**Kick-off: fingertight fitting for HPLC tubing**

Our chromatography customers change columns, filters and flow cells several times a day. They want a fitting that joins a capillary to an instrument port by hand. They work in gloves at crowded panels and drop small parts, so nothing may come loose when the joint is opened. We expect to make 10,000 a year.

**It must fit**
- Tube: 1/16 inch (1.588 mm outside), in PEEK, fluoropolymer or steel.
- Port: 10-32 UNF thread, 5 mm deep, with a minor diameter of at least 3.96 mm. Below it a 40 degree (included) seat narrows to a 1.65 mm pilot, which starts 8.2 mm below the port face. The pilot's floor lies 10 to 11 mm below the face, depending on the instrument.

**It must do**
- Hold and seal at 300 bar at room temperature, and at 200 bar in a 50 °C column oven.
- Leave no more than 1 µL unswept around the tube's end, in any of these ports.
- Seal at 0.3 N m or less, from fingers alone. Some users pull harder, so it must not break off in the port at 0.4 N m.
- Survive at least 10 closures, including moves between ports of different depth.

**Limits**
- At most 11 mm across, and at most 15 mm out from the port face when tight.
- Under 2 g, because it often hangs on a free capillary.
- Easy to spot on a white or steel panel.

**Environment**
- Water, methanol, ethanol, acetonitrile and bleach, and concentrated nitric acid for flushing.
- Autoclaving at 121 °C, off the instrument.

We are a small precision-parts firm with milling, turning, printing and sheet metal in house. Outside suppliers do moulding, die casting, grinding, plating and rubber, and stock metals and engineering plastics.

The designer's answer:

**What pushes the tube out**

The liquid acts on the tube's full section, π/4 × 1.588² = 1.98 mm². At 300 bar that is 59 N. I aim the rating at 345 bar, or 68 N, so that the 300 bar has something in hand. At 200 bar in the oven the push is 40 N, but any polymer will be softer there.

The fitting therefore has two jobs: seal against the port's seat, and grip a smooth tube by friction. Both must come from a torque that fingers can give.

**One body or nut and ferrule**

A metal ferrule swaged on the tube would grip best. It also fixes how far the tube stands out. Set in the shallowest port and moved to the deepest, it leaves a 1 mm gap under the tube: π/4 × 1.65² × 1 = 2.1 µL, twice the limit.

A loose polymer ferrule with a separate nut can be reset, but it is a second small part that can drop off when the joint is opened, and it can go on backwards.

I make nut and ferrule one body: a hollow screw with a cone at its tip. Loose, it slides along the tube, so the tube can always be pushed to the floor before tightening. The price is grip, because the whole body must be of a material that yields at the lip.

**A cone that closes at its small end**

A 40 degree cone would match the seat and spread the thrust over its length. I want the thrust at the tip, where the wall is thin. The cone grows from 1.9 to 3.9 mm over 3.7 mm, which is 30 degrees included, so the tip touches first.

The bore is 1.65 mm, which leaves a lip 0.125 mm thick and 0.031 mm of play a side on the tube. The seat closes that play in 0.031 / tan 20° = 0.085 mm of advance, about a ninth of a turn. After that it squeezes the tube.

Behind the cone, a 3.9 mm nose 1.6 mm long passes the port's 3.96 mm minor diameter and guides the start.

**Thrust from finger torque**

I set the tightening torque at 0.25 N m. With friction at 0.2, the thread takes about 0.63 N mm per newton of thrust and the cone about 0.59 (0.2 × 1.0 mm / sin 20°). The thrust is 250 / 1.22, or about 200 N. I estimate that this grips the tube with 86 N, or 72 N if friction is only 0.1. Both exceed 68 N, but only a pressure test will prove it. A PTFE tube is more slippery than the thread: at 0.1 against 0.2 it gets half the grip, 43 N.

**Material: acid against strength**

Stainless steel would weigh over 5 g at this size, and its lip, once pressed onto the tube, would stay closed. PEEK is stronger than what I choose, but concentrated nitric acid attacks it. PFA bears the acid but yields at about 15 MPa, or 9 MPa in shear, and the thread needs more than twice that.

PCTFE bears the acid and the listed solvents, and yields at about 40 MPa, or 23 MPa in shear. I buy it as red-tinted rod. The colour is easy to see, and there is no coat to wear off.

**The thread is the weak section**

The full torque passes through the thread that stands outside the port. The crest is 4.75 mm and the root 3.82 mm with a 0.14 mm flat, which gives a pitch diameter of 4.26 mm, inside class 2A. At 250 N mm the shear is 20 MPa on the stress diameter of 4.04 mm (the mean of root and pitch diameters) and 24 MPa on the bare root circle. The root's surface is thus already at yield, so I cut the thread no deeper.

Behind the thread is a plain neck of 4.3 mm, thicker than the root, with a 0.4 mm fillet at the shoulder. It sees 16 MPa. A usual run-out groove, say 3.6 mm across, would see 29 MPa and yield.

The thread is 5.5 mm long with a 0.6 mm chamfer at each end. When tight, about 2.9 mm of it is in the port, 2.3 mm of that with full crests. Stripping shear is 200 / (π × 4.26 × 2.3 / 2) = 13 MPa. With friction at 0.1 the thrust is about 375 N and the shear 24 MPa, which is at yield, so a shorter nose must bring more thread into the port. The lead angle is 3.4 degrees against a friction angle of about 11, so the thread holds itself.

**The cone must be the only stop**

The tip touches the seat about 7.9 mm below the port face, and half a turn more takes the thread and head 0.4 mm further in. The shoulder is 11.9 mm from the tip, so it stays about 3.6 mm clear and cannot take thrust from the cone.

**A head for gloved fingers**

At 9.5 mm across, two fingers each push with 250 / 9.5 = 26 N. A 6 mm head would ask 42 N. Wings wide enough to add much leverage would exceed 11 mm and invite overtightening.

The head is 8.9 mm long, with a diamond knurl 0.25 mm deep: 31 grooves each way at 30 degrees. Chamfers of 0.75 mm at both ends are deeper than the knurl, so its grooves run out cleanly. At the back, a 60 degree funnel 3.6 mm across leads the tube into the bore.

**Turning it from rod**

Moulding would suit a larger volume. But a parting line across the cone is a leak path, and a diamond knurl locks in the mould. At 10,000 a year I turn the fitting on a CNC lathe in two set-ups.

- **First set-up:** the head is turned and the knurl pressed by a two-wheel tool. The bore is peck-drilled from the tip, and the cone, nose and thread are cut in the same chucking, so they run true to each other. The cone gets a fine finishing feed.
- **Second set-up:** the parted face is trued and the funnel cut, with the head in soft jaws. The funnel takes 1.7 mm off the drilled depth, leaving 19.1 mm, or about 12 diameters.

The threading tool starts its run over the nose and leaves rings 0.04 mm deep there. They lie behind the part of the cone that seals.

**Bought parts and assembly**

Only the rod is bought, and the factory assembles nothing. The user slides the fitting on from the funnel end until the tube shows about 5 mm past the tip, and pushes the tube to the port's floor. Holding it there, the user runs the thread in, tightens half a turn past contact and tugs the tube.

**Check against the brief**

- **Volume, 10,000 a year:** suits turning; not costed.
- **Tube and port:** met at nominal size. The bore clears the tube by 0.06 mm and the nose clears the thread by 0.06 mm, both on diameter. Tolerances that keep both clear are still to be set.
- **300 bar at room temperature:** to be tested. The estimated grip is 86 N against 59 N. On PTFE tube, 43 N is a miss: the lip must grip harder, or the buyer must say what pressure such tube sees.
- **200 bar at 50 °C:** to be tested. I expect a third of the grip to go, leaving about 57 N against 40 N, but only 29 N on PTFE, which misses as well.
- **Unswept volume:** met, if the tube is cut square and held on the floor. In the deepest port the ring round the tube is 0.158 mm² × 2.8 mm = 0.44 µL.
- **Seals at 0.3 N m or less:** to be tested, at 0.25 N m.
- **No break at 0.4 N m:** to be tested. At a shear strength of 38 MPa, the root breaks at 0.262 × (3.82³ − 1.65³) × 38 = 510 N mm. It will already be twisted for good at 0.4 N m; whether users may discard it then is still to be asked.
- **Ten closures, ports of different depth:** to be tested, as the lip takes a set and must still slide 1 mm along the tube by hand.
- **Nothing loose:** to be tested. There is no separate ferrule to drop, but only the set of the lip keeps the opened fitting from sliding off the tube's end.
- **Size:** met, 9.5 mm across (limit 11) and 12.6 mm out from the port (limit 15).
- **Mass:** met, 1.4 g against 2 g.
- **Easy to spot:** met, red.
- **Chemicals and autoclave:** expected from handbook data; to be tested. It goes in the autoclave loose, and is not for use under pressure above 80 °C.

**Weak spots still open**

- The tube slips near 86 / 1.98 = 43 MPa, or 430 bar (a PTFE tube at half that), so there is no threefold margin on working pressure.
- Nothing limits the torque, and the thread starts to yield at 0.24 to 0.29 N m. The fitting must never meet a tool. As 0.25 N m already reaches yield, the root must be thickened or a lower torque shown to seal.
- Creep and heat reduce the preload.
- A tube that ends inside the cone gets crushed.
- PCTFE swells in THF and some halogenated solvents, so those users need another fitting.

design.py (build123d, millimetres) builds the pieces and their assembly, and ends with product, the parts list, where each made piece names the folder of its shop programs. Its other words: order: each copy with the way it comes from, and how far; yearly: how many are made in a year; spec: the ratings, loads, sizes and flows of such a product.

FILE: design.py
"""One-piece fingertight fitting: joins 1/16 inch tube to a 10-32 coned port."""

import math

from build123d import *


# Ferrule: more slender than the port's 40 degree seat, so that its lip closes on the tube first
TIP_D = 1.9
CONE_L = 3.7
NOSE_D = 3.9  # passes the port's minor diameter of 3.96
NOSE_L = 1.6

# Thread: 10-32 UNF-2A, right hand, drawn as cut; its root runs on over the nose as faint rings
THREAD_D = 4.83  # nominal
PITCH = 0.794
CREST_D = 4.75  # class 2A: 4.65 to 4.80
ROOT_D = 3.82  # shallow, to bear the torque; gives a pitch diameter of 4.26; class 2A: 4.21 to 4.29
ROOT_FLAT = 0.14
THREAD_ANGLE = 60
THREAD_L = 5.5
THREAD_CHAMFER = 0.6  # along the axis, at both ends
THREAD_TURNS = 10  # of the groove, with its run-in over the nose

# Neck: the thread runs out in it; it stays outside the port
NECK_D = 4.3
NECK_L = 1.1
NECK_FILLET = 0.4

# Head, with a diamond knurl pressed by a pair of 0.8 pitch wheels, short of full points
HEAD_D = 9.5
HEAD_L = 8.9
HEAD_CHAMFER = 0.75
KNURL_TEETH = 31
KNURL_HELIX = 30
KNURL_DEPTH = 0.25
KNURL_ANGLE = 90  # across the groove
KNURL_AXIAL_ANGLE = 2 * math.degrees(math.atan(math.tan(math.radians(KNURL_ANGLE / 2)) / math.sin(math.radians(KNURL_HELIX))))
KNURL_LEAD = math.pi * HEAD_D / math.tan(math.radians(KNURL_HELIX))

# Bore: a sliding fit on 1/16 inch (1.588) tube
BORE_D = 1.65  # one size from the tip to the funnel
ENTRY_D = 3.6  # funnel that guides the tube in at the back
ENTRY_ANGLE = 60  # of that funnel

# Places along the axis, from the tip
THREAD_START = CONE_L + NOSE_L
THREAD_END = THREAD_START + THREAD_L
GROOVE_START = THREAD_END - THREAD_TURNS * PITCH
SHOULDER = THREAD_END + NECK_L
LENGTH = SHOULDER + HEAD_L

AXIS_Z = HEAD_D / 2


def helical_vee(root_d, outer_d, angle, flat, lead, length, left=False):
    """A vee groove that winds round Z from z = 0 up to length, open just beyond outer_d."""
    root, rim = root_d / 2, outer_d / 2 + 0.05
    half = flat / 2 + (rim - root) * math.tan(math.radians(angle / 2))
    floor = [(-flat / 2, root), (flat / 2, root)] if flat else [(0, root)]
    with BuildPart() as groove:
        with BuildLine():
            Helix(lead, length, root, lefthand=left)
        with BuildSketch(Plane.ZX):
            Polygon(*floor, (half, rim), (-half, rim), align=None)
        sweep(is_frenet=True)
    return groove.part


def make_fitting():
    """Along Z, with the tip at the origin."""
    thread_turn = helical_vee(ROOT_D, CREST_D, THREAD_ANGLE, ROOT_FLAT, PITCH, PITCH)
    knurl_grooves = [helical_vee(HEAD_D - 2 * KNURL_DEPTH, HEAD_D, KNURL_AXIAL_ANGLE, 0, KNURL_LEAD, HEAD_L, left) for left in (False, True)]
    with BuildPart() as fitting:
        with BuildSketch(Plane.XZ) as profile:
            Polygon(
                (0, 0),
                (TIP_D / 2, 0),
                (NOSE_D / 2, CONE_L),
                (NOSE_D / 2, THREAD_START),
                (CREST_D / 2, THREAD_START + THREAD_CHAMFER),
                (CREST_D / 2, THREAD_END - THREAD_CHAMFER),
                (NECK_D / 2, THREAD_END),
                (NECK_D / 2, SHOULDER),
                (HEAD_D / 2, SHOULDER),
                (HEAD_D / 2, LENGTH),
                (0, LENGTH),
                align=None,
            )
            chamfer(profile.vertices().group_by(Axis.X)[-1], HEAD_CHAMFER)
            fillet(profile.vertices().sort_by_distance((NECK_D / 2, SHOULDER))[0], NECK_FILLET)
        revolve(axis=Axis.Z)
        with Locations((0, 0, LENGTH)):
            CounterSinkHole(BORE_D / 2, ENTRY_D / 2, counter_sink_angle=ENTRY_ANGLE)
        for turn in range(THREAD_TURNS):
            with Locations((0, 0, GROOVE_START + turn * PITCH)):
                add(thread_turn, mode=Mode.SUBTRACT)
        for groove in knurl_grooves:
            with Locations((0, 0, SHOULDER)), PolarLocations(0, KNURL_TEETH):
                add(groove, mode=Mode.SUBTRACT)
    return fitting.part


if __name__ == "__main__":
    fitting = make_fitting()
    assembly = Compound(children=[
        Location((0, 0, AXIS_Z), (0, 90, 0)) * fitting,  # Fitting-1
    ])

GRIP_AT = [SHOULDER + HEAD_L / 2, 0, AXIS_Z]
WORKED = {"grip": "Fitting-1", "at": GRIP_AT, "source": "worked"}
GUESSED = {**WORKED, "source": "estimated"}
TUBE, PORT = "1/16 inch tube", "10-32 port"
FEED = LENGTH + 5  # the tube stands 5 past the tip
PILOT = 2.5
SEATED, TIGHT = 1150, 1330  # degrees: the cone touches its seat, then half a turn more
TORQUE = 250  # N mm, finger tight: the lip holds the tube with 86 N; the free thread starts to yield near 290

product = {
    "name": "Fingertight HPLC tubing fitting",
    "yearly": 10000,
    "pieces": {
        "Fitting": {
            "folder": "fitting", "material": "PCTFE", "finish": "#d8201c plastic",  # tinted, translucent at the lip
            "threads": [{"male": True, "d": THREAD_D, "pitch": PITCH, "from": [0, 0, THREAD_START], "to": [0, 0, THREAD_END]}],
        },
    },
    "order": [{"put": ["Fitting-1"]}],
    "spec": {
        "size": [LENGTH, HEAD_D, HEAD_D],
        "grams": 1.4,
        "mates": [["Fitting-1", "10-32 fitting"]],
        "wetted": ["Fitting-1"],  # at its lip only
        "meets": ["water", "ethanol", "methanol", "acetonitrile", "bleach", "autoclave"],
        "range_c": [4, 121],  # above 80 only loose, as in the autoclave
        "bar": 345,  # at room temperature, with 68 N on the tube; the grip falls by a third at 50 C, by 60% at 80 C
        # the bore is the tube's passage and takes no pressure: the lip seals between seat and tube
        "flows": [{"of": "water inside the tube", "in": [LENGTH - 0.5, 0, AXIS_Z], "out": [0.5, 0, AXIS_Z], "bore": 1.59}],
        "acts": [
            {"act": "lift", "mate": "bench", "from": 0, "to": 50, **WORKED, "by": ["weight"], "curve": [[0, 0.014], [50, 0.014]]},
            {"act": "slide onto the tube", "mate": TUBE, "from": 0, "to": FEED, **GUESSED, "hold": TUBE,
             "by": ["rub of the tube in the bore"], "curve": [[0, 0], [2, 0.1], [LENGTH, 0.3], [FEED, 0.3]]},
            {"act": "push the tube home", "mate": TUBE, "from": 0, "to": THREAD_START, **GUESSED, "hold": PORT,
             "by": ["end of the tube on the port's floor", "first thread on the port's mouth"],
             "curve": [[0, 0], [THREAD_START - 0.2, 0.1], [THREAD_START, 3]]},
            # the other hand keeps the tube on the floor, and the fitting runs forward along it
            {"act": "fitting nut", "mate": PORT, "from": 0, "to": TIGHT, **WORKED, "hold": TUBE,
             "by": ["thread friction", "rub of the tube in the bore", "cone wedged between seat and tube"],
             "curve": [[0, 3], [SEATED, 8], [SEATED + 60, 50], [TIGHT, TORQUE]]},
            {"act": "tug the tube", "mate": TUBE, "from": 0, "to": 0.1, **GUESSED, "hold": TUBE,
             "by": ["grip of the lip on the tube"], "curve": [[0, 0], [0.1, 10]]},
            {"act": "fitting nut off", "mate": PORT, "from": TIGHT, "to": 0, **WORKED, "hold": PORT,
             "by": ["thread friction", "cone wedged between seat and tube"],
             "curve": [[TIGHT, 0.8 * TORQUE], [SEATED + 90, 40], [SEATED, 8], [0, 3]]},
            {"act": "slide off the tube", "mate": TUBE, "from": LENGTH + PILOT, "to": 0, **GUESSED, "hold": TUBE,
             "by": ["set of the lip on the tube"], "curve": [[LENGTH + PILOT, 2], [LENGTH, 1], [LENGTH - 1, 0.3], [0, 0]]},
        ],
    },
}
